**Circle seam welder for our repair depots**

**Why**
- Our depots refit tanks and hydraulic cylinders. Bosses and flanges are welded on by hand, and many seams leak.
- We want a floor-standing machine that holds a part still and carries a MIG torch once round the seam.
- We build 25 a year for our own use. Mid-priced: cost matters, but less than downtime.

**Work**
- Seam circles up to 250 mm across, torch at 45°; a full turn plus overlap at 0.7 to 14 rpm.
- Part with fixture: 100 to 400 mm tall, up to 100 kg, centred. Hold it down with 334 N, then clear it by 100 mm.
- Seams lie 30 to 80 mm below the held top.
- Torch path centred on the fixture within 0.5 mm.
- 250 A at 60% duty; 1.2 mm wire at up to 22.9 m/min.

**Must fit**
- Fixtures: bases to 650 mm, 60 mm centre hole, four M12 bolts on circles of 260 to 580 mm.
- Wire spools: 305 mm, bore 50 mm.
- 110 V, 15 A outlet; 6 bar air, 1/4 NPT; gas, 5/8-18.
- Depot's MIG power source: EN 60974-12 leads, 50 to 70 mm²; 14-pole remote socket.
- Floor space 1.7 by 1.4 m, controls included; height 2.4 m; mass 450 kg.

**Safety and upkeep**
- Nothing falls if air, power or a hose fails. The operator's hands stay clear of powered clamping.
- No welding current through bearings, slides or mains earth.
- People nearby are screened from the arc at every circle size.
- Grinding dust stays out of the electrics.
- Torch consumables from any welding supplier; a fitter changes wear parts with hand tools.

**Making**
- Our workshop has presses, lathes, mills, grinders, saws, laser cutting, folding, welding, gear cutting and printing. Suppliers cast, forge, mould, harden, plate and make circuit boards.

**Design reasoning**

## What the seam and the part ask for

The table carries 100 kg plus the 334 N hold-down: 1,315 N. The head must reach parts of very different height, yet lift only 100 mm to release one. Wire, gas and 250 A must reach a torch that turns without end, while the bearings carry none of the current.

## Four choices that set the layout

| Choice | Alternative | Why it loses |
|---|---|---|
| One column behind the table | Portal with two columns | It must span the arm's 690 mm sweep and stands beside the part during loading. One column is stressed below 10 MPa. |
| Table sets the part height; head strokes 203 mm | Fixed table, long head stroke | Parts from 100 to 400 mm plus the lift need a 400 mm stroke, and the seam moves 300 mm up and down before the operator. |
| Fixed wire feeder over a hollow spindle | Feeder and spool turn with the torch | A 15 kg spool and a 3.6 kg motor would orbit, and the motor would need its own sliding contacts. |
| Part of the head's weight holds the part | Air pushes the head down | The head weighs about 660 N, already more than 334 N. Air only has to carry the rest. |

## Column, knee and table

The column is 127 × 177.8 × 8 mm tube. Head, table and load, about 2.7 kN at 535 mm, give 1.44 kN m. Over 218 cm³ that is 7 MPa. The knee is 101.6 mm square tube, 8 mm thick: 2.0 kN × 375 mm / 82 cm³ = 9 MPa.

Welding pulls tube out of true, so two pads are welded to the column's front, then milled and ground in one plane from 10 to 6 mm. The table guide and the head's slide strips bolt through them to the column. A cast column would need a pattern for 25 pieces a year.

The table is 762 mm across. Its shield stands at the rim, radius 381 mm, and must clear the arm's 345 mm sweep. Inner and outer slots overlap, so M12 bolts fit any circle from 240 to 644 mm.

## Moving and holding

| Axis | Needed | Given |
|---|---|---|
| Head | 660 N | 50 mm cylinder at 6 bar: 1,178 N |
| Head guide | 210 N m / (2 × 92 mm) = 1.1 kN a carriage | 26.5 kN |
| Orbit | 20 N lead drag × 153 mm = 3 N m, plus brushes and seals | 33 N m |
| Table | 2.3 kN load, 0.9 kN way friction: 68 N m at the pinion | about 115 N on the handwheel, 35 of them for the brake |
| Wire | liner drag, to be measured | 3.5 N m / 19.6 mm = 179 N at the roll, but its grip slips at an estimated 140 N |

On the way down, 1.7 bar stays under the piston and leaves 334 N on the nose. A pilot-operated check valve in the cylinder's port shuts if air, power or the pilot hose fails. The lifting air runs in steel tubes: if a hose burst there on the way down, the head would sink until a palm button was let go. The head moves only while both palm buttons are held.

The orbit motor runs at 1,750 rpm. A 50:1 worm box and gears of 32 and 80 teeth bring that to 14 rpm. At the 50 N m peak a wheel tooth carries 625 N.

The table climbs a rack by worm, wheel and pinion, 4.45 mm a handwheel turn. The worm's 4.8° lead angle is meant to hold it. If the teeth slip all the same, the full load puts 2.3 kN × 21.25 mm / 30 = 1.6 N m on the worm's shaft. A disc spring therefore presses the shaft's thrust collars with 1.3 kN; with the load's own thrust they hold 1.9 N m, even at an estimated friction of only 0.05.

## Current, gas and wire into a turning torch

Four brushes rated 120 A bear on a brass ring. Each spring gives about 13 N on a 22.4 mm brush, or 34 kPa. Gas enters through a collar with two O-rings. The wire runs down a liner in the spindle's 12 mm bore and leaves by a port at 20°, after a bend of 150 mm radius.

The spindle is therefore live. Its bearings' inner rings are live too, but phenolic sleeves round the outer rings keep current from passing through. Other phenolic parts separate the spindle from gear wheel, arm and nose pin, and one carries the live feeder. The return lead joins the frame only at the knee. The nose pin turns on its own thrust bearing, so it stands still on the part.

Two rack slides set torch radius and height, 56.5 mm a knob turn. The torch tilts from 30 to 60°.

## How 25 a year are made

No piece needs its own mould or pattern.

| Pieces | Material | Process, and what it asks |
|---|---|---|
| Base, column, knee, head bracket | S235 | Sawn or laser-cut, the table boss turned; welded; 2 mm is left on mounting plates for facing |
| Table | S235 | Laser-cut from 20 mm plate, faced both sides, top ground; 15 mm remains |
| Shield, tray and its rim, hoop | S235 | Laser-cut, rolled or bent |
| Table guide | C45 | Milled, sliding faces ground |
| Gibs, lift housing | Cast iron | Milled from bar or block |
| Lift rack, pinion, worm | 42CrMo4 | Toothed or threaded |
| Head plate | S235 | Laser-cut; quill and motor seats bored in one set-up |
| Spindle, orbit gears | C45 | Turned, hobbed |
| Ring, brush holder, gas collar | Brass C360 | Turned or milled |
| Insulators | Phenolic laminate | Turned or milled; the hub's plies lie square to its axis |
| Slide strips, arm and torch blocks | Aluminium 6061-T6 | Milled; clamps slit last |
| Feed roll | Tool steel O1 | Turned, hardened, bore ground |
| Cabinet, console box, gear case | Steel DC01 | Laser-cut, folded |

Motors, rails, bearings, cylinder, valves, worm wheel, torch and controls, except the interface board, are bought.

## Leads that follow the head

Motor, sensor, gas and welding leads rise through a clip on the column and hang in a loop to the head. The torch's own conduit and hose turn with the spindle. The controls stand on a separate pedestal, joined by one plugged cable.

## Building and servicing it

1. Weld the frame, grind its pads, and fit guide, lift, rails and cylinder.
2. Bolt on bracket, knee, tray and table.
3. Build the head on the bench and set it on the bracket. Its M10 screws stand in 16 mm holes, so it shifts 3 mm each way. A mandrel from the table's hole centres the spindle before they are tightened.
4. Add feeder, arm, nose, torch, hoop, cabinet and curtains; build the pedestal; wire and test.

Brushes come out under threaded plugs once their shunt screws are undone. The liner draws out downward, and a two-screw hatch opens the drive pinion.

## Check against the brief

| Target | Verdict |
|---|---|
| 250 mm circles at 45° | Met: 284 mm with 15 mm of free wire; at 60° only 230 mm |
| Full turn, 0.7 to 14 rpm | Turn met; 1,750 / 50 × 32 / 80 = 14.0 rpm leaves the top speed no margin, so it has to be measured, and the gears changed if it falls short; 0.7 rpm is a twentieth of motor speed, to be tested |
| Parts 100 to 400 mm, 100 mm clearance | Met: heights from 69 mm. Over the tallest part the nose clears by 182 mm, and a wire set for a seam 80 mm down by 182 − 80 = 102; with a nose pin 5 mm longer it would clear by only 97 |
| Seam 30 to 80 mm below top | Met: 28 to 103 mm at 45° |
| 100 kg | Column and knee met: 7 and 9 MPa, where S235 yields at 235; the worm wheel's flanks, at an estimated 245 MPa, to be tested |
| 334 N | Set by regulator, to be tested |
| Centred within 0.5 mm | To be tested over both travels. M12 bolts have 2 mm of play each way in the slots, so a plug through the 60 mm holes of table and fixture must centre the fixture; it isn't in the model yet |
| 250 A at 60% | Bought parts met on ratings: torch 300 A at 70%, brushes 480 A; heating of ring and spindle to be tested |
| 22.9 m/min | Not shown: 187.5 rpm × π × 39.2 mm = 23.1 leaves 1% for slip and for the motor's speed under liner drag; if the measured speed is too low, the feeder needs a faster gear |
| Fixtures, spools, supplies | Met: 650 mm bases lie within the 762 mm table, 305 mm spools fit the 50 mm hub, ports and plugs are of the kinds asked for, and the machine draws about 300 W of the outlet's 1,650. One inner slot lies over the knee, with 12 mm free under the table: a full M12 nut with the washer that the 16 mm slot asks for needs 13.3 mm, so a thin nut of 6 mm with a 2.5 mm washer must go there, and the bolt may stand out of it by 3 mm at most |
| Floor space, height | Met as drawn: about 1.48 × 1.22 m, 2.12 m with the head up; the larger hoop and the light grid must still fit in |
| 450 kg | The parts add up to about 400 kg; to be weighed |
| No fall, hands clear | Valve to be tested. Palm buttons guard only the operator, and the head's stops lie open: **missed** for anyone else's hands. Fixed covers must close off the stops, and a light grid outside the curtains, from one side of the column round to the other, must halt the head if anyone else reaches in, even over the shield: the top of a 400 mm part stands 32 mm above its rim. The covers' room beside the leads, and the grid's distance and cost, have to be worked out |
| Stray current | Insulated by layout; resistance to be tested |
| Screening at every size | **Missed**: drawn forward, the curtains serve circles to 140 mm; above that they are parked and the front is open. A larger hoop and wider curtains must close outside the arm's 345 mm sweep and reach back to the column, since the seam on a 400 mm part can stand 2 mm above the shield's rim; floor space, and the curtains' way past the leads to the head, have to be worked out |
| Dust | Cabinet and console both have gaskets, since dust would creep in under a lid on bare sheet; to be tested |
| Consumables, hand tools | Consumables met: M6 contact tip and 22 mm push-on nozzle are catalogue parts; the feed roll is our own spare; changes to be tried |
| Mid price | Not costed; parts and working hours have to be priced before release |

There are four more weak spots, all of them open. Full table travel takes 70 handwheel turns; the depots must be asked whether that will do. The hold of worm and brake depends on friction and needs a vibration test. The orbit has no slip clutch, so a caught torch can push with 50 N m / 0.15 m = 333 N; it must get one, set just above the highest starting drag once that is measured, and a slip must stop motor and arc, or the arc burns through the part on one spot; its place in the drive, and what senses a slip, have to be worked out. The torch conduit bends tightly, to an estimated 54 mm radius, and may leave a set in the wire; a wider bend has to be worked out, and the wire's run from the tip tested.

## What is to be done next

1. Draw what is still asked for above: covers for the head's stops, light grid, larger hoop with wider curtains, slip clutch, the fixture's centring plug, and a wider bend for the torch conduit. The model that follows has none of them yet.
2. Hold back its release until all of them are in, they and every open test above have passed, the machine is priced, and the depots have answered on the handwheel.

design.py (build123d, millimetres) builds the pieces and their assembly, and ends with product, the parts list, where each made piece names the folder of its shop programs. Its other words: bodies: what moves as one, the first standing still; joins: how the copies of a body hold; joints: a tree, each at 0 in the pose drawn; stops: copies that meet at the end of a range; couples: gears, screws, belts and cables; followers: pushed along until they touch; springs: their two ends; cables: drawn only; order: each copy with the way it comes from, and how far; show: about six seconds of the product at work; carries: the load of its use; yearly: how many are made in a year; spec: the ratings, loads, sizes and flows of such a product; drives: what moves each axis; tools: tool points with their payload. Part 1 of 5:

FILE: design.py
"""Rotary circle seam welder: the part stands on the table, the head holds it, and the torch goes round it."""

import math

from build123d import *


X, Y, Z = Vector(1, 0, 0), Vector(0, 1, 0), Vector(0, 0, 1)
SIDES = (-1, 1)
FIT = 0.05  # play of a slide, on each face
EDGE = 0.5  # lead-in chamfer
FACING = 2  # milled off a weldment's mounting faces after welding

# Base and column: welded tube in inch sizes
TAB_T, TAB_X, ANCHOR_X, ANCHOR_D = 8, (232, 404), 386, 13
FRONT_TAB_Y, FRONT_TAB_W, FRONT_ANCHORS = -188, 100, (-32, 32)
REAR_TAB_Y, REAR_TAB_W = 795, 50
RUNNER_W, BASE_H, BASE_WALL, BASE_R = 127, 101.6, 4.76, 9.5
RUNNER_Y, BASE_INSIDE = (-225, 815), 472
TIE_W, TIE_H, TIE_Y = 101.6, 50.8, 113
COLUMN_W, COLUMN_D, COLUMN_WALL, COLUMN_R = 127, 177.8, 8, 12.7
COLUMN_FRONT, COLUMN_FOOT, COLUMN_TOP, CAP_T = 440, TAB_T + BASE_H, 1760, 6
PAD_W, PAD_T, PAD_STOCK = 120, 6, 10  # two welded pads are the column's front, milled and ground in one plane: 4 of stock for 2.1 of bow and the pull of the welds
COLUMN_Y, COLUMN_BACK = (COLUMN_FRONT + PAD_T + share * COLUMN_D for share in (0.5, 1))
COLUMN_HOLES = [(516, 1710), (530, 1650), (530, 1615)]  # for fittings on the right side
COLUMN_BONDS = [(472, 1430), (506, 279)]  # on the left side, for the bonding leads of head and knee
BAR_L, BAR_W, BAR_T, BAR_PITCH = 490, 32, 8, 440

# Table lift; its datum lies on the way's face, at the saddle's lower edge
WAY_W, WAY_T, WAY_L, WAY_LIP, WAY_BACK_W, WAY_Z = 140, 32, 640, 18, 104, 379  # as long as the mill takes
GROOVE_W, GROOVE_DEEP = 66, 18
WAY_Y, SADDLE_Z = COLUMN_FRONT - WAY_T, 692
WAY_SCREWS = [(s * 42.5, z) for s in SIDES for z in (35, 225, 415, 605)]
TABLE_DOWN, TABLE_UP = 302, 8
SADDLE_W, SADDLE_H, SADDLE_T = 184, 308, 14.8  # ground from 15 mm plate
TOOLING_HOLES = [(s * 35, z) for s in SIDES for z in (140, 290)]
WAY_STOPS = [(60, SADDLE_Z - WAY_Z - TABLE_DOWN - 5), (60, SADDLE_Z - WAY_Z + SADDLE_H + TABLE_UP + 5)]
GREASE_AT, GREASE_POCKET, OIL_AT = (-62, 62), (18, 26, 5), (-62, 92)
GIB_X, GIB_T, GIB_LIP_X, GIB_SCREWS = 81, 30, 54, (50, 120, 188, 258)
GIB_STRIP_T, GIB_STRIP_W, GIB_ROOM, GIB_ADJUSTERS = 3, 17, 3.5, (-134, 0, 134)  # a bronze strip in the left gib takes up the play
LIFT_MODULE, LIFT_TEETH, LIFT_RACK_H, LIFT_RACK_W, LIFT_RACK_L, LIFT_RACK_Z = 2.5, 17, 20, 16, 440, 10
LIFT_RACK_SCREWS, LIFT_RACK_SCREW_X = (20, 120, 220, 320, 420), 7
PINION_X, PINION_Z = -GROOVE_W / 2 + LIFT_RACK_H + LIFT_MODULE * (LIFT_TEETH / 2 - 1), 71
WORM_MODULE, WORM_PITCH_D, WORM_L, WORM_WHEEL_TEETH, WORM_WHEEL_W = 2.5, 30, 50, 30, 20
WORM_LEAD, WORM_CENTRES = math.pi * WORM_MODULE, (WORM_MODULE * WORM_WHEEL_TEETH + WORM_PITCH_D) / 2
WORM_Y, WORM_Z = -38, PINION_Z - WORM_CENTRES
WORM_JOURNAL, WORM_BORE, WORM_BUSH_L, WORM_BUSH_FLANGE, WORM_PINS = 16, 36, 20, 4, (-66.65, 76.9, 122)  # pins of two thrust collars and the handwheel
BRAKE_SPRING = (16.3, 31.5, 1.75)  # squeezed 0.4 while the collars are pinned, it presses them on their bushes with 1.3 kN, and brakes the worm
HOUSING_X, HOUSING_Z, HOUSING_T, WHEEL_ROOM_D, WHEEL_ROOM_DEEP = (-54, 66), (-5, 118), 54, 85, 33.5
WORM_MOUTHS = [(PINION_X + x, WORM_Y + SADDLE_T, WORM_Z) for x in HOUSING_X]
HOUSING_SCREWS = [(x, z) for x in (-39, 62) for z in (46, 108)]
HOUSING_NIPPLE = (PINION_X + HOUSING_X[0], WORM_Y + SADDLE_T, PINION_Z)
LIFT_KEY, LIFT_KEY_Z = (6, 6, 28), 49  # DIN 6885
LIFT = Pos(0, WAY_Y, SADDLE_Z)

# Knee, table, tray and shield
TABLE_D, TABLE_T, TABLE_TOP, TABLE_HOLE, SLOT_W = 762, 15, 1020, 60, 16
TABLE_STOCK = 20  # faced on both sides, since the plate may be 2.3 out of flat
INNER_SLOT, OUTER_SLOT = (112, 236), (188, 330)
TABLE_Z, BOSS_D, BOSS_T, BOSS_SPIGOT, BOSS_PILOT, TABLE_PCD = TABLE_TOP - TABLE_T, 110, 12, 76, TABLE_HOLE - 0.4, 86
KNEE_W, KNEE_WALL, KNEE_R, KNEE_NOSE = 101.6, 8, 12, -30
KNEE_TOP = TABLE_Z - BOSS_T
KNEE_PLATE_W, KNEE_PLATE_T, KNEE_PLATE_Z = 156, 20 - FACING, 120
KNEE_ROOT = WAY_Y - SADDLE_T - KNEE_PLATE_T
KNEE_SCREWS = [(s * 65, z) for s in SIDES for z in (138, 283)]
KNEE_GUSSET_L, KNEE_GUSSET_H, KNEE_GUSSET_T, KNEE_GUSSET_X = 80, 72, 8, 30
KNEE_BOND = (-28, -26)  # in the gusset, for the knee's bonding lead
TRAY_D, TRAY_T, TRAY_NOTCH, RIM_D, RIM_WALL, RIM_R, RIM_GAP = 752, 3, (92, 290), 16, 2, 372, 11
TRAY_Z = KNEE_TOP - KNEE_W - TRAY_T
TRAY_SCREWS = [(s * 30, y) for s in SIDES for y in (-14, 250)]
RETURN_AT, RETURN_D, RETURN_L = (0, 115), 28, 18  # a boss under the knee takes the work return
SHIELD_T, SHIELD_Z, SHIELD_TOP, SHIELD_NOTCH_Z, SHIELD_NOTCH, SHIELD_CORNER = 2, 1003, 1388, 1290, 22, 35
SHIELD_SCREWS = (10, 50, 90, 130, 170)

# Head slide; its datum lies on the face of the strips, at their lower end
STROKE, STROKE_UP = 203, 84
STROKE_DOWN = STROKE - STROKE_UP
STRIP_X, STRIP_W, STRIP_T, STRIP_STEP, STRIP_L, STRIP_Z = 66, 68, 23, 3, 450, 1300
STRIP_SCREW_X, STRIP_SCREWS, BLOCK_SCREW_X, STRIP_HOLES = 42, (-170, -60, 60, 170), 90, (290, 355)
RAIL_X, RAIL_W, RAIL_H, RAIL_SINK, RAIL_SCREWS = 68, 23, 22, 9, range(-180, 181, 60)  # profile rails of size 25, ISO 12090
BLOCK_W, BLOCK_D, BLOCK_T, CYLINDER_ROOM = 200, 45, 25, (59, 35)
STOP_ROD, STOP_ROD_D, STOP_ROD_L, STOP_ROD_TOP, STOP_LUG_W, STOP_NUT_D, STOP_NUT_H = (46, 325), 16, 285, 261, 50, 36, 30
CYLINDER_Y, CLEVIS_Z, CLEVIS_W, CLEVIS_SCREWS = 412.5, 1148, 49.8, [(s * 13, -30) for s in SIDES]
BUFFER_D, BUFFER_H, BUFFER_ROOM = 32, 12, (36, 10.5)  # a rubber ring on the stop rod is squeezed 1.5 before the steel meets, and takes 0.6 J
CYLINDER_PORT, CHECK_VALVE_L, THROTTLE_OUT = (-26.5, 0, 32), 48, (0, -24, 16)
REED_TOP = 255
REED_Z = (REED_TOP - STROKE_UP, REED_TOP)  # the reed switches slide on the cylinder: the lower one is set to where the stop nut ends the stroke
SLIDE_PAD_Z = 1105
SLIDE_Y = COLUMN_FRONT - STRIP_T
SLIDE = Pos(0, SLIDE_Y, STRIP_Z)
GUIDE_PAD_SCREWS = [(x, WAY_Z + z) for x, z in WAY_SCREWS]
SLIDE_PAD_SCREWS = [(x, CLEVIS_Z + z) for x, z in CLEVIS_SCREWS] + [(s * STRIP_SCREW_X, STRIP_Z + STRIP_L / 2 + z) for s in SIDES for z in STRIP_SCREWS]

# Head; its datum lies on the spindle's axis, at the underside of the head plate
HEAD_Z, HEAD_W, HEAD_Y, HEAD_T = 1641, 330, (-110, 198), 20
COVER_HOLES_X, COVER_HOLES_Y, BOND_AT = 138, (-60, 25, 110), (-135, 165)  # holes in the plate's edges take a cover, where one is ordered
SHOE_H, SHOE_HOLES, SHOE_THREAD, SHOE_ROWS = 36, (57, 45), 14, (-59, -151)  # the head's 210 N m put 1.1 kN on each of four rail carriages
CARRIAGE_BACK, CARRIAGE_T, CARRIAGE_W, CARRIAGE_FOOT = SLIDE_Y + STRIP_STEP - SHOE_H, 20 - FACING, 212, -190
CARRIAGE_FRONT = CARRIAGE_BACK - CARRIAGE_T
SHOE_SPOTS = [(i * SHOE_HOLES[0] / 2, k * SHOE_HOLES[1] / 2) for i in SIDES for k in SIDES]
SHOE_SCREWS = [(s * RAIL_X + x, row + z) for s in SIDES for row in SHOE_ROWS for x, z in SHOE_SPOTS]
BRACKET_W, BRACKET_T, BRACKET_NOSE, GUSSET_X, GUSSET_T = 176, 15 - FACING, 100, 62, 12
GUSSET = [(182, -BRACKET_T), (182, -80), (199, -94), (330, -94), (CARRIAGE_FRONT, -180), (CARRIAGE_FRONT, -BRACKET_T)]  # the upright rack passes 26 below it, a finger's gap of ISO 13854
LUG_Z, LUG_T, LUG_L, LUG_SCREWS = -42, 25, 42, [(s * 10, -29.5) for s in SIDES]
HEAD_SCREWS, HEAD_FLOAT, HEAD_WASHER = [(s * 44, y) for s in SIDES for y in (118, 180)], 3, (10.5, 28, 4)  # the head shifts 3 each way under its washers, to be centred on the table
CASE_W, CASE_Y, CASE_H, CASE_T, CASE_HOLE = 326, (-108, 96), 30, 2, 74
HATCH_X, HATCH_Y, HATCH_HOLE, HATCH_SCREWS = (32, 158), (-104, -24), 70, [(42, -94), (148, -65)]  # the pinion is greased and drawn off through it
CASE_SCREWS = [(-148, -65), (-148, 80), (148, 80)]
HEAD = Pos(0, 0, HEAD_Z)

# Spindle and its drive, 1750 rpm through 50:1 and 80:32
SPINDLE_D, SPINDLE_BORE, SPIGOT_D, SPIGOT_Z, PLUG_THREAD = 48, 12, 36, (-306, -269), 20
WHEEL_SEAT, WHEEL_Z, HUB_D, HUB_STOP = 50, -69, 70, (55, 3)  # the seat's end is the lower cone's abutment, of 47 or more
FELT, FELT_SEAT, FELT_Z = (70, 86, 4), 72, -3  # the felt ring shuts the lower bearing
HUB_SCREW_Z, HUB_SCREW_WAY = -55, X.rotate(Axis.Z, -60)
HUB_PILOT, HUB_FLANGE, HUB_FLANGE_Z, WHEEL_PCD, WHEEL_SCREWS = 74, 112, -16, 98, 6  # the steel wheel is screwed under its laminate hub, and comes off downward over it
BEARING_ID, BEARING_OD, BEARING_T, SLEEVE_D, SLEEVE_L = 40, 68, 19, 74, 22  # 32008 in insulating sleeves
SLEEVE_FIT, CUP_FIT = 0.05, 0.01  # interference in the quill and on the cup; the thin sleeve closes on the cup as it goes in
CONE_SEAT = BEARING_ID + 0.03  # n6, for the lower cone; the upper one slides under its nut
QUILL_D, QUILL_L, QUILL_FLANGE, QUILL_FLANGE_T, QUILL_PCD = 86, 82, 116, 10, 102
CAP_D, CAP_Z, CAP_SCREW_Z, CAP_SCREWS, DUST_WELL = 104, 42, 54, (30, 150, 270), 76  # a laminate cap shuts the quill and carries the brushes
LIP_JOURNAL, LIP_OD, LIP_T, LIP_Z, THREAD_TOP = 35, 52, 7, 98, 92  # shaft seal, DIN 3760
RING_SEAT, RING_D, RING_Z = 32, 54, (113, 142)  # a puller's jaws reach under the ring
HOLDER_W, HOLDER_R, HOLDER_Z, HOLDER_T, HOLDER_BORE, HOLDER_PILOT = 120, 68, 113, 30, 60, 2
HOLDER_TOP, BRUSH_Z, CAP_TOP = HOLDER_Z + HOLDER_T, HOLDER_Z + HOLDER_T / 2, HOLDER_Z + HOLDER_PILOT
HOLDER_SCREWS = [(i * 44, k * 12) for i in SIDES for k in SIDES]
BRUSH_D, BRUSH_END, BRUSH_SPRING = 22.4, 58, (1, 16, 8, 60, 24)  # wire, outside, coils, free, fitted: 34 kPa, and 23 after 12 mm of wear
BRUSH_ANGLES, PLUG_M, PLUG_PITCH, PLUG_RELIEF, PLUG_IN, PLUG_D, PLUG_OUT = (45, 135, 225, 315), 24, 1.5, 2.5, 9, 28, 18
SHUNT_SCREWS = [(20, 49), (-20, 49), (-20, -49), (20, -49)]
COLLAR_Z, COLLAR_H, COLLAR_SCREWS = HOLDER_TOP + 2, 26, [(s * 34, s * 9) for s in SIDES]  # on nylon spacers and screws, so that it carries no current
GAS_JOURNAL, SPINDLE_TOP, GAS_Z, SEAL_GROOVE = 24, COLLAR_Z + COLLAR_H + 1, COLLAR_Z + 13.5, (20.6, 2.7)
SEAL_Z = (GAS_Z - 9, GAS_Z + 9)
CAP_SEAT, NIPPLE_D, NIPPLE_TOP, NIPPLE_SEAL_Z, NIPPLE_SCREW_Z, WIRE_HOLE = 15, 6, 5.5, -0.5, 3, 2.5  # the liner's end, from the spindle's top
GAS_OUT_Z, WIRE_OUT_Z, WIRE_OUT_ANGLE, WIRE_OUT_FACE, WIRE_POCKET, LINER_R = -90, -30, 20, 50, (18, 50), 150
WIRE_OUT = Vector(math.sin(math.radians(WIRE_OUT_ANGLE)), 0, -math.cos(math.radians(WIRE_OUT_ANGLE)))
KEY_D, KEY_L, KEY_Z, KEY_GROOVE_L = 8, 32, -47, 39  # a round key, which leaves no sharp notch in the laminate
GEAR_MODULE, WHEEL_TEETH, PINION_TEETH, GEAR_Z, DRIVE_ANGLE = 2, 80, 32, (-22, -8), -35
DRIVE_AT = X.rotate(Axis.Z, DRIVE_ANGLE) * GEAR_MODULE * (WHEEL_TEETH + PINION_TEETH) / 2
DRIVE_SCREWS, MOTOR_X, MOTOR_Z = [(56, -97), (146, -97), (146, -46)], 120, 87
HOME_R, HOME_Z, HOME_L, ORBIT_SOCKET = 68, -1, 52, Vector(MOTOR_X, 92, MOTOR_Z + 44)
NOSE_TIP, NOSE_Z, SLEEVE_Z, NOSE_SCREWS = 1216, 1275, 1289, (13, 66)

# Wire feeder; its datum lies on the wire, between the rolls
FEEDER_Z, FEEDER_FACE, FEEDER_T = 1872, -22, 15
FEEDER_PLATE = [(-72, -48), (160, -48), (160, 12), (128, 12), (128, 54), (-24, 54), (-24, 42), (-72, 42), (-72, -4), (-122, -4), (-122, -32), (-72, -32)]
POST_T, POST_Y, POST_TOP = 25, (105, 160), FEEDER_Z + 12 - HEAD_Z
POST_SCREWS, POST_PINS = [(119, -32), (146, -32), (132, -4)], [(114, -12), (151, -12)]
POST_FEET, POST_DOWELS = ([(FEEDER_FACE + POST_T / 2, y) for y in pair] for pair in ((123, 142), (111.5, 153.5)))
CONDUIT_SEAT, CONDUIT_SCREW_Z = 12, 20  # in the inlet guide
ROLL_D, ROLL_W, ROLL_KEYWAY = 40, 12, (5, 9.4, 0.5)  # DIN 6885: width, reach, corner radius
VEE_ANGLE, VEE_DEEP, VEE_FLOOR = 40, 1.5, 0.5  # 1.2 mm wire wedges in it and stands 0.2 proud
ROLL_Y = ROLL_D / 2 - 0.4
FEED_SCREWS = [(ROLL_Y + 28 * math.cos(a), 28 * math.sin(a)) for a in (0, math.tau / 3, -math.tau / 3)]
GUIDE_Z, GUIDE_X, GUIDE_Y, GUIDE_H, GUIDE_SCREWS = (40, -38), 14, (-24, 50), 20, (18, 38)
LEVER_T, LEVER_X, LEVER_PIVOT, LEVER_LIFT, LEVER_FACE = 15, FEEDER_FACE + 0.3, (-50, -30), 3, -44
LEVER = [(-128, -58), (-60, -44), (-36, -42), (-34, -20), (-5, -10), (-5, 10), (-30, 24), (-30, 50), (LEVER_FACE, 50), (LEVER_FACE, 8), (-62, -18), (-128, -36)]
LEVER_STOP, LEVER_SPRING = (-49.75, 22), (2, 13, 7, 34, 26)  # wire, outside, coils, free, fitted
CAM_AT, CAM_D, CAM_THROW, CAM_L, CAM_HUB, CAM_HANDLE_Z = (-108, -18), 26, 1.5, 29.4, 34, 23  # half a turn with 25 N opens the rolls, and they stay open
SPRING_X = LEVER_X + LEVER_T / 2
FEED_SOCKET = Vector(-100, 30, -140)
FEEDER = Pos(0, 0, FEEDER_Z)

# Torch arm; its datum lies on the spindle's axis, level with the cross rack
ARM_Z, ARM_X, ARM_FRONT, ARM_H, ARM_SCREWS = 1418, (-48, 58), -32, (-30, 18), [(-36, z) for z in (5, -17)]
RACK, RACK_MODULE, KNOB_TEETH, KNOB_SHAFT, KNOB_STUB, KNOB_ROOM = 14, 1, 18, 10, 8, 21
KNOB_OFFSET = RACK / 2 + RACK_MODULE * (KNOB_TEETH / 2 - 1)
CROSS_Y, CROSS_X, RADIUS_KNOB_X, RADIUS_RANGE = 41, (-143, 178), 36, (-3, 149)
UPRIGHT_X, UPRIGHT_Y, UPRIGHT_Z, HEIGHT_KNOB_Z, HEIGHT_RANGE = 160, 21, (-150, 79), 22, (-51, 24)
ARM_BACK, SLIDER_FRONT = CROSS_Y + RACK / 2 + FIT, UPRIGHT_Y - RACK / 2 - FIT
SLIDER_X, SLIDER_Z, CROSS_SCREWS, HEIGHT_LOCK_Z = (122, 178), (-33, 44), (130, 143), -15
COVER_L, COVER_ACROSS, COVER_T, COVER_SCREWS = 43, (-15, 33), 6, [(s * 15, y) for s in SIDES for y in (-9, 27)]
CROSS_STOPS = (RADIUS_KNOB_X - COVER_L / 2 - 3.5 - RADIUS_RANGE[1], RADIUS_KNOB_X + COVER_L / 2 + 3.5 - RADIUS_RANGE[0])
HEIGHT_STOP_Z, HEIGHT_STOP_SUNK = -22, 6.5  # the tip of a screw runs in a groove in the back of the upright rack
KNOB_D, KNOB_HUB, KNOB_HUB_L, KNOB_T, KNOB_PIN_Z, KNOB_GAP = 52, 20, 14, 10, 7, 0.3
HOLDER_X, HOLDER_BACK, HOLDER_H, UPRIGHT_SCREWS = (118, 176), 36, 40, (-141, -121)
TORCH_AT, TORCH_ANGLE, TORCH_D, TORCH_L, PIVOT_ARM, TILT = (128, 0, -119), 45, 10, 176, 17, 15
SWIVEL_X, SWIVEL_W, SWIVEL_L, TORCH_SCREW_X, TORCH_NIPPLE = (-20, 29), 28, 26, -13, (-19, 0, 40)
ARM_SLEEVE_D, TORCH_SLEEVE_D, SLEEVE_RIM = 53, 16, 3  # laminate sleeves keep the welding current out of the arm
NOZZLE_D, NOZZLE_BORE, NOZZLE_L, NOZZLE_Z = 22, 18, 76, -TORCH_L - 1  # the tip lies 1 inside a mouth of 16
PIVOT = Vector(TORCH_AT) + X.rotate(Axis.Y, TORCH_ANGLE) * PIVOT_ARM
ARM = Pos(0, 0, ARM_Z)
TORCH = ARM * Pos(TORCH_AT) * Rot(0, TORCH_ANGLE, 0)

# Curtain hoop and curtains
HOOP_D, HOOP_X, HOOP_REACH, HOOP_TAIL, HOOP_R, HOOP_AT, HOOP_RISE = 16, 262, 485, 14, 100, (215, -66), 3
BRACE_W, BRACE_T, BRACE_SLOPE, BRACE_SCREW_Z = 25, 8, 8, 10
HOOP = HEAD * Pos(0, *HOOP_AT) * Rot(-HOOP_RISE, 0, 0)
# The curtains are parked at the hoop's tails and hang over the shield's rim, outside the arm's sweep; drawn forward, they screen circles to 140 mm
LOOP_R, LOOP_DROP, LOOP_LEAN, CORD_D, RIGHT_LOOPS, LEFT_LOOPS = 19, 30, 30, 4, (-57, -38, -19), (-57, -19)
HEM_H, HEM_T = 50, 1.5  # the doubled band along the bottom, and what it adds on each face
# Each row: height, front edge (x, y), rear edge (x, y), belly, depth of the pleats
RIGHT_CURTAIN = [(1549, 277, 146, 277, 210, 0, 0), (1521, 293, 146, 293, 212, 0, 0), (1500, 311, 122, 309, 210, 3, 3), (1455, 356, 62, 352, 196, 8, 9), (1400, 408, 0, 408, 178, 14, 15), (1300, 410, -2, 420, 205, 22, 20),
                 (1145, 410, -56, 420, 252, 34, 22), (1010, 402, -98, 420, 272, 44, 22), (860, 400, -112, 420, 255, 42, 18), (730, 404, -104, 420, 205, 30, 14)]
LEFT_CURTAIN = [(1549, 277, 146, 277, 210, 0, 0), (1521, 293, 146, 293, 214, 0, 0), (1500, 308, 150, 298, 236, 3, 3), (1455, 344, 158, 312, 276, 8, 8), (1400, 388, 165, 335, 305, 16, 12), (1300, 412, 110, 345, 310, 24, 15),
                (1150, 418, 5, 350, 320, 34, 18), (1020, 418, -34, 355, 320, 38, 18), (880, 418, 10, 355, 315, 34, 16), (770, 415, 60, 355, 300, 26, 12)]

# Cabinet; its datum lies in the middle of the wall that faces the column, z toward the cover
CABINET_SIZE, CABINET_X, CABINET_Z, BOX_T, LID_T = (600, 584, 198), -35, 742, 1.5, 2
EAR_W, EAR_L, EAR_T, EAR_Z = 40, 72, 3, 308
CORNER_W = 25  # width of the rims
BOX_RIM_T, BOX_RIM_SUNK, GASKET_T, COVER_SPANS, LID_SPANS = 4, 2, 3, 3, 2  # cabinet cover and console lid seat on the walls, and squeeze their gaskets by a third against sunk rims
PANEL_SIZE, PANEL_T, PANEL_Z, CORD_HOLE = (540, 520), 4, 13.5, 36
PANEL_SCREWS, PANEL_EARTH = [(i * 250, k * 240) for i in SIDES for k in SIDES], (240, 200)
MODULES = {"Terminal strip": ((0, 185), (380, 45, 40)), "Orbit drive": ((175, 50), (108, 92, 45)), "Wire drive": ((30, 50), (108, 92, 45)), "Controller": ((-140, 50), (150, 90, 60)),
           "Breaker": ((205, -140), (36, 85, 70)), "Contactor": ((135, -140), (45, 77, 80)), "Safety relay": ((65, -140), (23, 99, 110)), "Supply": ((-25, -140), (82, 99, 30)),
           "Two-hand relay": ((35, -140), (23, 99, 110)), "Earth current switch": ((102, 50), (26, 60, 55))}
BOARD_AT, BOARD_SIZE, BOARD_HOLES, BOARD_STAND = (-165, -140), (100, 70), [(i * 45, k * 30) for i in SIDES for k in SIDES], 10
BOARD_PORTS, BOARD_PITCH = [(30, 27), (-26, 27), (-25, -27), (22, -27)], 5.08  # supply, controller, machine, earth current switch
ENTRY_CABLES = (8, 4, 3, 8, 8, 5, 5, 5, 3, 3)  # each hole of the entry's insert grips and seals its own cable
TOP_GLAND, MAINS_GLAND, CONSOLE_SOCKET = (130, 130), (225, -20), (158, 95)
CABINET_EARTH, COLUMN_EARTH = (150, 90), (-30, 1130)
CABINET = Plane((CABINET_X, COLUMN_BACK + BAR_T + EAR_T, CABINET_Z), x_dir=-X, z_dir=Y).location
# On the column's left side: height, size, and ports; the last of a valve's is its M12 socket
VALVES = {"Weld terminal": (955, (50, 160, 36), 4), "Gas valve": (865, (34, 72, 50), 3), "Air valve": (785, (36, 120, 40), 5), "Air set": (695, (50, 110, 60), 3)}
PLUGGED, NPT_D, NPT_PITCH, NPT_L = ("Gas valve", "Air valve", "Air set"), 13.7, 1.41, 11  # 1/4 NPT
TWIST_PIN, TWIST_RECESS, TWIST_LEAD, TWIST_L = (13, 20), (26, 6), 4, 64  # welding couplings of EN 60974-12 for 50 to 70 mm2
SPOOL_Y, SPOOL_Z, SPOOL_SCREWS = 590, 1225, [(i * 46, k * 16) for i in SIDES for k in SIDES]
CLIPS, CLIP_Z = {"Cable clip": (516, 28, 24), "Conduit clip": (596, 8, 14)}, 1540  # y, bore, and from there to the screw

# Console
CONSOLE = Pos(724, 235, 0) * Rot(0, 0, 5)
FOOT = [(298, -183), (298, -35), (155, 102), (-155, 102), (-298, -35), (-298, -183), (-220, -183), (-220, -87), (220, -87), (220, -183)]
FOOT_T, FOOT_HOLES, STAND_W, STAND_D, STAND_WALL = 10, [(s * 258, -156) for s in SIDES], 80, 60, 3
DESK_Y, DESK_Z, DESK_TILT, DESK_SIZE, DESK_PLATE_L, DESK_PLATE_T = 25, 931, 30, (305, 340, 152), 360, 6
DESK_SCREWS, DESK_STRIP = [(i * 115, k * 130) for i in SIDES for k in SIDES], ((0, 35), (220, 36, 30))
DIAL_KNOB_Z, DIAL_SCREW_Z, DIAL_SCREW_OUT = 6.5, 7, 11  # a set screw holds each knob on its shaft
LEGEND_SIZE, LEGEND_Y, LEGEND_T, DEVICE_HOLE, DIAL_HOLE = (258, 256), 2, 1, 30.5, 10.2  # holes of 30 mm oil-tight devices
PANEL_GRID, PALM_AT, GUARD_T, DESK_GLAND = (62, 63), (-110, 96), 3, (-90, 60)
DEVICE_DEEP, PALM_DEEP = 48, 36
DEVICES = {"Key switch": [(0, 3)], "Power lamp": [(1, 3)], "Selector": [(2, 3)], "Black button": [(3, 3), (0, 0)], "Green button": [(0, 2)], "Blue button": [(1, 2)], "White button": [(2, 2), (3, 1)],
           "Grey button": [(3, 2)], "Fault lamp": [(0, 1)], "Potentiometer": [(1, 1), (2, 1)], "Red button": [(1, 0)], "Stop switch": [(3, 0)]}
DESK = CONSOLE * Pos(0, DESK_Y, DESK_Z) * Rot(DESK_TILT, 0, 0)

# Grease nipple, DIN 71412 A
GREASE_NIPPLE_D = 6  # thread, major diameter
GREASE_NIPPLE_DEEP = 5.5  # length of the thread
GREASE_NIPPLE_AF = 7  # hexagon, across flats
GREASE_NIPPLE_BODY = 3  # height of the hexagon
GREASE_NIPPLE_ANGLE = 0  # the head's lean from the thread's axis
GREASE_NIPPLE_Z = 3  # height at which the head's axis leaves the thread's
GREASE_NIPPLE_OUT = 0  # along the head's axis to its foot
GREASE_NIPPLE_HEAD = 6.5  # diameter of the head's bead, which the coupler grips

# Metric screws: pitch, clearance hole, head, key
THREADS = {3: (0.5, 3.4, 5.5, 2.5), 4: (0.7, 4.5, 7, 3), 5: (0.8, 5.5, 8.5, 4), 6: (1, 6.6, 10, 5), 8: (1.25, 9, 13, 6), 10: (1.5, 11, 16, 8),
           12: (1.75, 13.5, 18, 10), 14: (2, 15.5, 21, 12), 16: (2, 17.5, 24, 14), 20: (2.5, 22, 30, 17)}
BASE = (Align.CENTER, Align.CENTER, Align.MIN)
CUT = Mode.SUBTRACT
features = []  # the table of holes, turned profiles, sections and teeth, for the shop's programs


def block(x, y, z, mode=Mode.ADD):
    """A box between two limits on each axis."""
    with Locations((min(x), min(y), min(z))):
        Box(abs(x[1] - x[0]), abs(y[1] - y[0]), abs(z[1] - z[0]), align=Align.MIN, mode=mode)


def both(size, middle=0):
    return middle - size / 2, middle + size / 2


def facing(spot, way):
    return Plane(Vector(spot), z_dir=way).location


def rod(spots, way, d, length, mode=Mode.ADD):
    with Locations(*[facing(spot, way) for spot in spots]):
        Cylinder(d / 2, length, align=BASE, mode=mode)


def at_x(x, spots):
    return [(x, *spot) for spot in spots]


def at_y(y, spots):
    return [(x, y, z) for x, z in spots]


def at_z(z, spots):
    return [(*spot, z) for spot in spots]


def circle_of(diameter, count, start=0):
    return [tuple(X.rotate(Axis.Z, start + 360 * k / count) * diameter / 2)[:2] for k in range(count)]


def drilled(spots, way, d, depth, blind=False, **more):
    """Holes that enter at the spots; a blind one ends in the drill's point."""
    rod(spots, way, d, depth, CUT)
    if blind:
        with Locations(*[facing(Vector(spot) + way * depth, way) for spot in spots]):
            Cone(d / 2, 0, 0.3 * d, align=BASE, mode=CUT)
    features.extend(dict(kind="hole", at=Vector(spot), way=way, d=d, depth=depth, blind=blind, **more) for spot in spots)


def cleared(spots, way, m, depth, sunk=False):
    """Clearance holes, counterbored if the head is sunk."""
    _, clear, head, _ = THREADS[m]
    drilled(spots, way, clear, depth, bore=(head + 1, m + 0.5) if sunk else None)
    if sunk:
        rod(spots, way, head + 1, m + 0.5, CUT)


def countersunk(spots, way, m, depth):
    clear, head = THREADS[m][1], round(2.3 * m, 1)
    drilled(spots, way, clear, depth, countersink=head)
    with Locations(*[facing(spot, way) for spot in spots]):
        Cone(head / 2, clear / 2, (head - clear) / 2, align=BASE, mode=CUT)


def tapped(spots, way, m, depth, blind=False, pitch=None, core=None, **more):
    pitch = pitch or THREADS[m][0]
    drilled(spots, way, round(m - pitch + 0.01, 1), core or depth + 3 * pitch * blind, blind, tap=m, pitch=pitch, thread=depth, **more)
    rod(spots, way, m, depth, CUT)


def lead_in(spots, way, d):
    with Locations(*[facing(spot, way) for spot in spots]):
        Cone(d / 2 + EDGE, d / 2, EDGE, align=BASE, mode=CUT)


def reamed(spots, way, d, depth, mouth=True):
    drilled(spots, way, d, depth, ream=True, mouth=mouth)
    if mouth:
        lead_in(spots, way, d)


def bored(spots, way, d, depth, through=False, fit=True):
    """Round seats with a lead-in and a flat floor."""
    rod(spots, way, d, depth, CUT)
    lead_in(spots, way, d)
    features.extend(dict(kind="bore", at=Vector(spot), way=way, d=d, depth=depth, through=through, fit=fit) for spot in spots)


def stepped(start, steps, outward, edge):
    """The (radius, z) corners of a row of steps, with a chamfer on each edge that stands out. A step is (d, to z), or (d, d at its end, to z)."""
    corners, z = [], start
    for k, step in enumerate(steps):
        first, last, end = step[0] / 2, step[-2] / 2, step[-1]
        before = (first - steps[k - 1][-2] / 2) * outward if k else math.inf
        after = (last - steps[k + 1][0] / 2) * outward if k + 1 < len(steps) else math.inf
        plain = first != last or outward < 0 and first < 4
        corners += [(first - edge * outward, z), (first, z + edge)] if before > edge + 0.1 and not plain else [(first, z)]
        corners += [(last, end - edge), (last - edge * outward, end)] if after > edge + 0.1 and not plain else [(last, end)]
        z = end
    return [corner for k, corner in enumerate(corners) if not k or corner != corners[k - 1]]


def turned(start, outside, inside=None, grooves=(), edge=EDGE, at=Plane.XY):
    """A solid of revolution about the plane's z. A groove is (d, middle, width)."""
    outer, inner = stepped(start, outside, 1, edge), stepped(start, inside or [(0, outside[-1][-1])], -1, edge)
    with BuildSketch(Plane(at.origin, x_dir=at.x_dir, z_dir=-at.y_dir)) as profile:
        Polygon(*outer, *inner[::-1], align=None)
        for d, middle, width in grooves:
            with Locations((d / 2, middle)):
                Rectangle(100, width, align=(Align.MIN, Align.CENTER), mode=CUT)
    revolve(profile.sketch, Axis(at.origin, at.z_dir))
    features.append(dict(kind="turned", outer=outer, inner=inner, grooves=grooves, bores=inside or [], start=start))


def sawn(axis, length, w, h=None, wall=0, r=0):
    """A length of stock from the origin along the axis: round without h, hollow with a wall."""
    with BuildSketch({"X": Plane.YZ, "Y": Plane.ZX, "Z": Plane.XY}[axis]) as section:
        if h is None:
            Circle(w / 2)
        elif wall:
            RectangleRounded(w, h, r)
            RectangleRounded(w - 2 * wall, h - 2 * wall, r - wall, mode=CUT)
        else:
            Rectangle(w, h)
    extrude(section.sketch, length)
    features.append(dict(kind="sawn", axis=axis, length=length, w=w, h=h, wall=wall, r=r))


def flat(plane, corners, thick, radius=0):
    """A plate on the plane, with its corners rounded."""
    with BuildSketch(plane) as outline:
        Polygon(*corners, align=None)
        if radius:
            fillet(outline.vertices(), radius)
    extrude(outline.sketch, thick, dir=plane.z_dir)


def oblong(x, y):
    return [(x[0], y[0]), (x[1], y[0]), (x[1], y[1]), (x[0], y[1])]


def pan(width, length, height, t):
    """A sheet with four walls bent up at a radius of one thickness; its corners are welded shut."""
    for plane, across, along in ((Plane.XZ, width, length), (Plane.YZ, length, width)):
        with BuildSketch(plane) as section:
            with Locations((0, height)):
                RectangleRounded(across, 2 * height, 2 * t)
                RectangleRounded(across - 2 * t, 2 * height - 2 * t, t, mode=CUT)
                Rectangle(across, height, align=(Align.CENTER, Align.MIN), mode=CUT)
        extrude(section.sketch, along / 2 - 2 * t, both=True)
    for s in SIDES:
        block((s * width / 2, s * (width / 2 - t)), both(length - 2 * t - 0.4), (2 * t, height))
        block(both(width - 2 * t - 0.4), (s * length / 2, s * (length / 2 - t)), (2 * t, height))
    features.append(dict(kind="pan", width=width, length=length, height=height, t=t))


def toothed(module, count, low, high):
    """Hobs involute teeth of 20 degrees into the blank, a tooth on +x."""
    backlash, pressure = 0.06 * module, math.radians(20)
    pitch = module * count / 2
    base, root, tip = pitch * math.cos(pressure), pitch - 1.25 * module, pitch + 1.1 * module
    gap = math.pi * pitch / count + backlash

    def half_gap(r):
        run = math.sqrt(r * r - root * root)
        if run < 1.25 * module / math.tan(pressure):  # the fillet that the hob's corner leaves
            return math.atan2(run, root) - (run - gap / 2 + 1.25 * module * math.tan(pressure)) / pitch
        roll = math.acos(base / r)
        return gap / 2 / pitch + math.tan(roll) - roll - math.tan(pressure) + pressure

    def on_flank(k, side, r):
        angle = math.tau * (k + 0.5) / count + side * half_gap(r)
        return Vector(r * math.cos(angle), r * math.sin(angle))

    radii, edges = [root + (tip - root) * f for f in (0, 0.03, 0.12, 0.26, 0.42, 0.6, 0.8, 1)], []
    for k in range(count):
        down, up = [on_flank(k, -1, r) for r in radii[::-1]], [on_flank(k, 1, r) for r in radii]
        edges += [Edge.make_spline(down), Edge.make_line(down[-1], up[0]), Edge.make_spline(up), Edge.make_line(up[-1], on_flank(k + 1, -1, tip))]
    teeth = Solid.extrude(Pos(0, 0, low) * Face(Wire(edges)), Z * (high - low))
    add(Solid.make_cylinder(tip + 1, high - low, Plane.XY.offset(low)) - teeth, mode=CUT, clean=False)
    features.append(dict(kind="gear", module=module, teeth=count, low=low, high=high, backlash=backlash))


def racked(plane, module, width, span):
    """Tooth gaps along the plane's x within the span, one of them at x = 0; the teeth point to its y, from the pitch line."""
    pitch, backlash, slope = math.pi * module, 0.06 * module, math.tan(math.radians(20))
    half = pitch / 4 + backlash / 2
    numbers = range(math.ceil(span[0] / pitch), math.floor(span[1] / pitch) + 1)
    comb = [(k * pitch + s * (half + y * slope), y) for k in numbers for s, y in ((-1, 1.1 * module), (-1, -1.25 * module), (1, -1.25 * module), (1, 1.1 * module))]
    comb += [(comb[-1][0], 2 * module), (comb[0][0], 2 * module)]
    add(Solid.extrude(plane.offset(-width / 2) * Face(Wire.make_polygon(comb)), plane.z_dir * width), mode=CUT, clean=False)
    features.append(dict(kind="rack", plane=plane, module=module, backlash=backlash, low=(numbers[0] - 0.5) * pitch, high=(numbers[-1] + 0.5) * pitch))


def keyway(width, reach, low, high, radius=0):
    """A broached keyway toward +x."""
    with BuildSketch(Plane.XY.offset(low)) as section:
        Polygon(*oblong((0, reach), both(width)), align=None)
        if radius:
            fillet(section.vertices(), radius)
    extrude(section.sketch, high - low, dir=Z, mode=CUT)
    features.append(dict(kind="keyway", width=width, reach=reach, low=low, high=high, radius=radius))


def keyseat(key, floor, middle, side=X):
    """A milled seat along z, in that side of a shaft or bar."""
    with BuildSketch(Plane(side * floor, x_dir=Z.cross(side), z_dir=side)) as seat:
        with Locations((0, middle)):
            SlotOverall(key[2], key[0], rotation=90)
    extrude(seat.sketch, key[1], mode=CUT)
    features.append(dict(kind="keyseat", width=key[0], length=key[2], floor=floor, middle=middle, side=side))


def corner_spots(size):
    return [(i * (size[0] / 2 - BOX_T - CORNER_W / 2), k * (size[1] / 2 - BOX_T - CORNER_W / 2)) for i in SIDES for k in SIDES]


def rim_spots(size=CABINET_SIZE, spans=COVER_SPANS):
    """The cover's screws, evenly spaced round cabinet or console."""
    (x, y), shares = corner_spots(size)[-1], [2 * k / spans - 1 for k in range(spans + 1)]
    return [(i * x, k * y) for i in shares for k in shares if 1 in (abs(i), abs(k))]


def device_spots(*names):
    return [((column - 1.5) * PANEL_GRID[0], (row - 1.5) * PANEL_GRID[1] - 2) for name in names for column, row in DEVICES[name]]


def ear_spots(middle, size):
    return [(middle[0], middle[1] + s * (size[1] / 2 + 7)) for s in SIDES]


def port_spots(name):
    _, (_, length, out), count = VALVES[name]
    return [(0, length * ((k + 0.5) / count - 0.5), out) for k in range(count)]


def end_port(name):
    """Where the shop's air enters the air set, and leaves the air valve."""
    _, length, out = VALVES[name][1]
    return 0, -length / 2, out / 2


def twist_spots():
    """The floors of the weld terminal's sockets: electrode and work to the machine, then work and electrode from the power source."""
    return [Vector(spot) + Z * (10 - TWIST_RECESS[1]) for spot in port_spots("Weld terminal")]


def valve_place(name):
    return Plane((-COLUMN_W / 2, COLUMN_Y, VALVES[name][0]), x_dir=Z, z_dir=-X).location


VALVE_SCREWS = [(COLUMN_Y + s * 20, z + s * (size[0] / 2 + 7)) for z, size, _ in VALVES.values() for s in SIDES]
CLIP_SCREWS = [(y - reach, CLIP_Z) for y, _, reach in CLIPS.values()]
RINGED = [name for name in DEVICES if name != "Potentiometer"]
MODULE_SCREWS = [spot for middle, size in MODULES.values() for spot in ear_spots(middle, size)]
BOARD_SPOTS = [(BOARD_AT[0] + x, BOARD_AT[1] + y) for x, y in BOARD_HOLES]


# ---- Base and column

def make_runner():
    with BuildPart() as runner:
        sawn("Y", RUNNER_Y[1] - RUNNER_Y[0], BASE_H, RUNNER_W, BASE_WALL, BASE_R)
    return runner.part


def make_column_beam():
    with BuildPart() as beam:
        sawn("X", BASE_INSIDE, COLUMN_D, BASE_H, BASE_WALL, BASE_R)
        drilled([(BASE_INSIDE / 2, 0, -BASE_H / 2)], Z, 8, BASE_WALL)  # vent
    return beam.part


def make_front_tie():
    with BuildPart() as tie:
        sawn("X", BASE_INSIDE, TIE_W, TIE_H, BASE_WALL, BASE_R)
        drilled([(BASE_INSIDE / 2, 0, -TIE_H / 2)], Z, 8, BASE_WALL)  # vent
    return tie.part


def anchor_tab(width, anchors):
    with BuildPart() as tab:
        flat(Plane.XY, oblong(TAB_X, both(width)), TAB_T, 4)
        drilled([(ANCHOR_X, y, TAB_T) for y in anchors], -Z, ANCHOR_D, TAB_T)
    return tab.part


def make_front_tab():
    return anchor_tab(FRONT_TAB_W, FRONT_ANCHORS)


def make_rear_tab():
    return anchor_tab(REAR_TAB_W, [0])


def make_column():
    with BuildPart() as column:
        sawn("Z", COLUMN_TOP - COLUMN_FOOT, COLUMN_W, COLUMN_D, COLUMN_WALL, COLUMN_R)
        tapped([(x, -COLUMN_D / 2, z - COLUMN_FOOT) for x, z in GUIDE_PAD_SCREWS + SLIDE_PAD_SCREWS], Y, 8, COLUMN_WALL)
        tapped([(-COLUMN_W / 2, y - COLUMN_Y, z - COLUMN_FOOT) for y, z in COLUMN_BONDS], X, 10, COLUMN_WALL)
        tapped([(COLUMN_W / 2, y - COLUMN_Y, z - COLUMN_FOOT) for y, z in COLUMN_HOLES], -X, 8, COLUMN_WALL)
        tapped([(-COLUMN_W / 2, SPOOL_Y + y - COLUMN_Y, SPOOL_Z + z - COLUMN_FOOT) for z, y in SPOOL_SCREWS], X, 8, COLUMN_WALL)
        tapped([(-COLUMN_W / 2, y - COLUMN_Y, z - COLUMN_FOOT) for y, z in VALVE_SCREWS], X, 5, COLUMN_WALL)
        tapped([(-COLUMN_W / 2, y - COLUMN_Y, z - COLUMN_FOOT) for y, z in CLIP_SCREWS], X, 6, COLUMN_WALL)
        tapped([(COLUMN_EARTH[0], COLUMN_D / 2, COLUMN_EARTH[1] - COLUMN_FOOT)], -Y, 4, COLUMN_WALL)
        drilled([(0, COLUMN_D / 2, 40)], -Y, 8, COLUMN_WALL)  # vent
    return column.part


def column_pad(low, screws):
    with BuildPart() as pad:
        block(both(PAD_W), (0, PAD_T), (0, WAY_L))
        cleared([(x, 0, z - low) for x, z in screws], Y, 8, PAD_T)
    return pad.part


def make_guide_pad():
    return column_pad(WAY_Z, GUIDE_PAD_SCREWS)


def make_slide_pad():
    return column_pad(SLIDE_PAD_Z, SLIDE_PAD_SCREWS)


def make_column_cap():
    with BuildPart() as cap:
        flat(Plane.XY, oblong(both(COLUMN_W - 4), both(COLUMN_D - 4)), CAP_T, COLUMN_R - 2)
    return cap.part


def make_cabinet_bar():
    with BuildPart() as bar:
        sawn("X", BAR_L, BAR_T, BAR_W)
        cleared([(x, -BAR_T / 2, 0) for x in both(BAR_PITCH, BAR_L / 2)], Y, 8, BAR_T)
    return bar.part


# ---- Table lift

def make_table_guide():
    with BuildPart() as guide:
        block(both(WAY_W), (0, WAY_LIP), (0, WAY_L))
        block(both(WAY_BACK_W), (WAY_LIP, WAY_T), (0, WAY_L))
        block(both(GROOVE_W), (0, GROOVE_DEEP), (0, WAY_L), CUT)
        cleared(at_y(0, WAY_SCREWS), Y, 8, WAY_T, sunk=True)
        tapped(at_y(0, WAY_STOPS), Y, 6, WAY_LIP)
        tapped([(LIFT_RACK_SCREW_X - GROOVE_W / 2, GROOVE_DEEP, LIFT_RACK_Z + z) for z in LIFT_RACK_SCREWS], Y, 6, WAY_T - GROOVE_DEEP)
    return guide.part

def make_lift_rack():
    mesh = SADDLE_Z + PINION_Z - WAY_Z - LIFT_RACK_Z
    with BuildPart() as rack:
        sawn("Z", LIFT_RACK_L, LIFT_RACK_H, LIFT_RACK_W)
        racked(Plane((LIFT_RACK_H / 2 - LIFT_MODULE, 0, mesh), x_dir=Z, z_dir=Y), LIFT_MODULE, LIFT_RACK_W, (6 - mesh, LIFT_RACK_L - mesh - 6))
        cleared([(LIFT_RACK_SCREW_X - LIFT_RACK_H / 2, -LIFT_RACK_W / 2, z) for z in LIFT_RACK_SCREWS], Y, 6, LIFT_RACK_W, sunk=True)
    return rack.part


def make_saddle():
    with BuildPart() as saddle:
        flat(Plane.XZ, oblong(both(SADDLE_W), (0, SADDLE_H)), SADDLE_T, 3)
        cleared([(s * GIB_X, -SADDLE_T, z) for s in SIDES for z in GIB_SCREWS], Y, 8, SADDLE_T, sunk=True)
        tapped(at_y(-SADDLE_T, KNEE_SCREWS), Y, 10, SADDLE_T)
        cleared(at_y(0, HOUSING_SCREWS), -Y, 8, SADDLE_T, sunk=True)
        drilled(at_y(0, TOOLING_HOLES), -Y, 6.6, SADDLE_T)
        bored([(PINION_X, -SADDLE_T, PINION_Z)], Y, 26, SADDLE_T, through=True)
        with BuildSketch(Plane.XZ.offset(SADDLE_T)):
            with Locations(GREASE_AT):
                SlotOverall(GREASE_POCKET[1], GREASE_POCKET[0])
        extrude(amount=-GREASE_POCKET[2], mode=CUT)
        tapped(at_y(GREASE_POCKET[2] - SADDLE_T, [GREASE_AT]), Y, 6, SADDLE_T - GREASE_POCKET[2])
        tapped(at_y(-SADDLE_T, [OIL_AT]), Y, 8, SADDLE_T)
    return saddle.part


def gib_body(room):
    block((WAY_W / 2 + room, SADDLE_W / 2), (0, GIB_T), both(SADDLE_H))
    block((GIB_LIP_X, SADDLE_W / 2), (WAY_LIP + 2 * FIT, GIB_T), both(SADDLE_H))
    tapped([(GIB_X, 0, z - SADDLE_H / 2) for z in GIB_SCREWS], Y, 8, GIB_T)


def make_gib():
    with BuildPart() as gib:
        gib_body(FIT)
    return gib.part


def make_adjusting_gib():
    with BuildPart() as gib:
        gib_body(GIB_ROOM)
        tapped([(SADDLE_W / 2, WAY_LIP / 2, z) for z in GIB_ADJUSTERS], -X, 8, (SADDLE_W - WAY_W) / 2 - GIB_ROOM)
    return gib.part


def make_gib_strip():
    with BuildPart() as strip:
        sawn("Z", SADDLE_H, GIB_STRIP_T, GIB_STRIP_W)
        drilled([(GIB_STRIP_T / 2, 0, SADDLE_H / 2 + z) for z in GIB_ADJUSTERS], -X, 5.8, GIB_STRIP_T)  # for the screws' dog points
    return strip.part


def make_lift_housing():
    with BuildPart() as housing:
        block([PINION_X + x for x in HOUSING_X], (-HOUSING_T, 0), HOUSING_Z)
        bored([(PINION_X, 0, PINION_Z)], -Y, WHEEL_ROOM_D, WHEEL_ROOM_DEEP, fit=False)
        bored([(PINION_X, -WHEEL_ROOM_DEEP, PINION_Z)], -Y, 20, 15.5)
        bored(WORM_MOUTHS[:1], X, WORM_BORE, HOUSING_X[1] - HOUSING_X[0], through=True)
        lead_in(WORM_MOUTHS[1:], -X, WORM_BORE)
        tapped(at_y(0, HOUSING_SCREWS), -Y, 8, 17, blind=True)
        tapped([HOUSING_NIPPLE], X, 6, 8, core=13)
    return housing.part


def make_lift_pinion():
    with BuildPart() as pinion:
        turned(0, [(LIFT_MODULE * (LIFT_TEETH + 2), 16.8), (19.96, 33.5), (17.98, 65), (13.96, 79.5)])
        toothed(LIFT_MODULE, LIFT_TEETH, 0, 16.8)
        keyseat(LIFT_KEY, 5.5, LIFT_KEY_Z)
    return pinion.part


def worm_groove():
    """Root radius, tip radius, and the groove's width at the root."""
    root = WORM_PITCH_D / 2 - 1.25 * WORM_MODULE
    return root, WORM_PITCH_D / 2 + WORM_MODULE, round(WORM_LEAD / 2 + 0.2 - 2.5 * WORM_MODULE * math.tan(math.radians(20)), 1)


def make_lift_worm():
    root, tip, width = worm_groove()
    flare = (tip + 0.5 - root) * math.tan(math.radians(20))
    with BuildSketch(Plane.XZ) as section:
        Polygon((root, -width / 2), (tip + 0.5, -width / 2 - flare), (tip + 0.5, width / 2 + flare), (root, width / 2), align=None)
    turn = sweep(section.sketch, Helix(WORM_LEAD, WORM_LEAD, root), is_frenet=True)
    with BuildPart() as worm:
        turned(WORM_PINS[0] - 8, [(WORM_JOURNAL - 0.04, HOUSING_X[0] + WORM_BUSH_L + 0.5), (19, -WORM_L / 2), (2 * tip, WORM_L / 2), (19, HOUSING_X[1] - WORM_BUSH_L - 0.5), (WORM_JOURNAL - 0.04, WORM_PINS[-1] + 18)])
        for k in range(-4, 4):
            with Locations((0, 0, k * WORM_LEAD)):
                add(turn, mode=CUT)
        reamed([(WORM_JOURNAL / 2, 0, z) for z in WORM_PINS], -X, 5, WORM_JOURNAL, mouth=False)
    return worm.part


def make_worm_bush():
    with BuildPart() as bush:
        turned(-WORM_BUSH_FLANGE, [(WORM_BORE + 6, 0), (WORM_BORE + 0.06, WORM_BUSH_L)], [(WORM_JOURNAL + 0.05, WORM_BUSH_L)])
    return bush.part


def make_worm_collar():
    with BuildPart() as collar:
        turned(-6.9, [(30, 6.9)], [(WORM_JOURNAL, 6.9)])
        reamed([(15, 0, 0)], -X, 5, 30, mouth=False)
    return collar.part


# ---- Knee, table, tray and shield

def make_knee_plate():
    with BuildPart() as plate:
        flat(Plane.XZ, oblong(both(KNEE_PLATE_W), (KNEE_PLATE_Z, SADDLE_H)), KNEE_PLATE_T, 4)
        cleared(at_y(-KNEE_PLATE_T, KNEE_SCREWS), Y, 10, KNEE_PLATE_T, sunk=True)
    return plate.part


def make_knee_tube():
    with BuildPart() as tube:
        sawn("Y", KNEE_ROOT - KNEE_NOSE, KNEE_W, KNEE_W, KNEE_WALL, KNEE_R)
        rod([(0, -KNEE_NOSE, KNEE_W / 2)], -Z, BOSS_SPIGOT + 0.5, KNEE_WALL + 1, CUT)
        tapped([(x, y - KNEE_NOSE, -KNEE_W / 2) for x, y in TRAY_SCREWS], Z, 8, KNEE_WALL)
    return tube.part


def make_return_boss():
    with BuildPart() as boss:
        sawn("Z", RETURN_L, RETURN_D)
        tapped([(0, 0, 0)], Z, 10, RETURN_L)
    return boss.part


def make_knee_gusset():
    with BuildPart() as gusset:
        flat(Plane.YZ, [(-8, 0), (-KNEE_GUSSET_L, 0), (-KNEE_GUSSET_L, -10), (-10, -KNEE_GUSSET_H), (0, -KNEE_GUSSET_H), (0, -8)], KNEE_GUSSET_T)
        tapped(at_x(0, [KNEE_BOND]), X, 10, KNEE_GUSSET_T)
    return gusset.part


def make_table_boss():
    with BuildPart() as boss:
        turned(-28, [(BOSS_SPIGOT, 0), (BOSS_D, BOSS_T), (BOSS_PILOT, BOSS_T + 5)], [(50, BOSS_T + 5)])
        tapped(at_z(BOSS_T, circle_of(TABLE_PCD, 3, 90)), -Z, 8, BOSS_T)
    return boss.part


def make_table():
    with BuildPart() as table:
        with BuildSketch():
            Circle(TABLE_D / 2)
            for (inner, outer), start in ((INNER_SLOT, 0), (OUTER_SLOT, 45)):
                with PolarLocations((inner + outer) / 2, 4, start):
                    SlotOverall(outer - inner, SLOT_W, mode=CUT)
        extrude(amount=TABLE_T)
        drilled([(0, 0, TABLE_T)], -Z, TABLE_HOLE, TABLE_T)
        countersunk(at_z(TABLE_T, circle_of(TABLE_PCD, 3, 90)), -Z, 8, TABLE_T)
        for way in (X.rotate(Axis.Z, angle) for angle in SHIELD_SCREWS):
            tapped([way * TABLE_D / 2 + Z * TABLE_T / 2], -way, 5, 12, blind=True)
    return table.part


def make_shield():
    height, r = SHIELD_TOP - SHIELD_Z, TABLE_D / 2
    with BuildPart() as shield:
        with BuildSketch(Plane.XZ):
            Polygon(*oblong((r, r + SHIELD_T), (0, height)), align=None)
        revolve(axis=Axis.Z, revolution_arc=180)
        with BuildSketch(Plane.YZ):  # the two upper corners
            Polygon(*oblong((0, SHIELD_CORNER), (height - SHIELD_CORNER, height)), align=None)
            with Locations((SHIELD_CORNER, height - SHIELD_CORNER)):
                Circle(SHIELD_CORNER, mode=CUT)
        extrude(amount=TABLE_D, both=True, mode=CUT)
        with BuildSketch(Plane.XY.offset(SHIELD_NOTCH_Z - SHIELD_Z)):  # room for the carriage
            Polygon((0, 0), *[(s * TABLE_D * math.tan(math.radians(SHIELD_NOTCH)), TABLE_D) for s in (1, -1)], align=None)
        extrude(amount=height, mode=CUT)
        for way in (X.rotate(Axis.Z, angle) for angle in SHIELD_SCREWS):
            cleared([way * (r + SHIELD_T + 1) + Z * (TABLE_Z + TABLE_T / 2 - SHIELD_Z)], -way, 5, SHIELD_T + 2)
    return shield.part
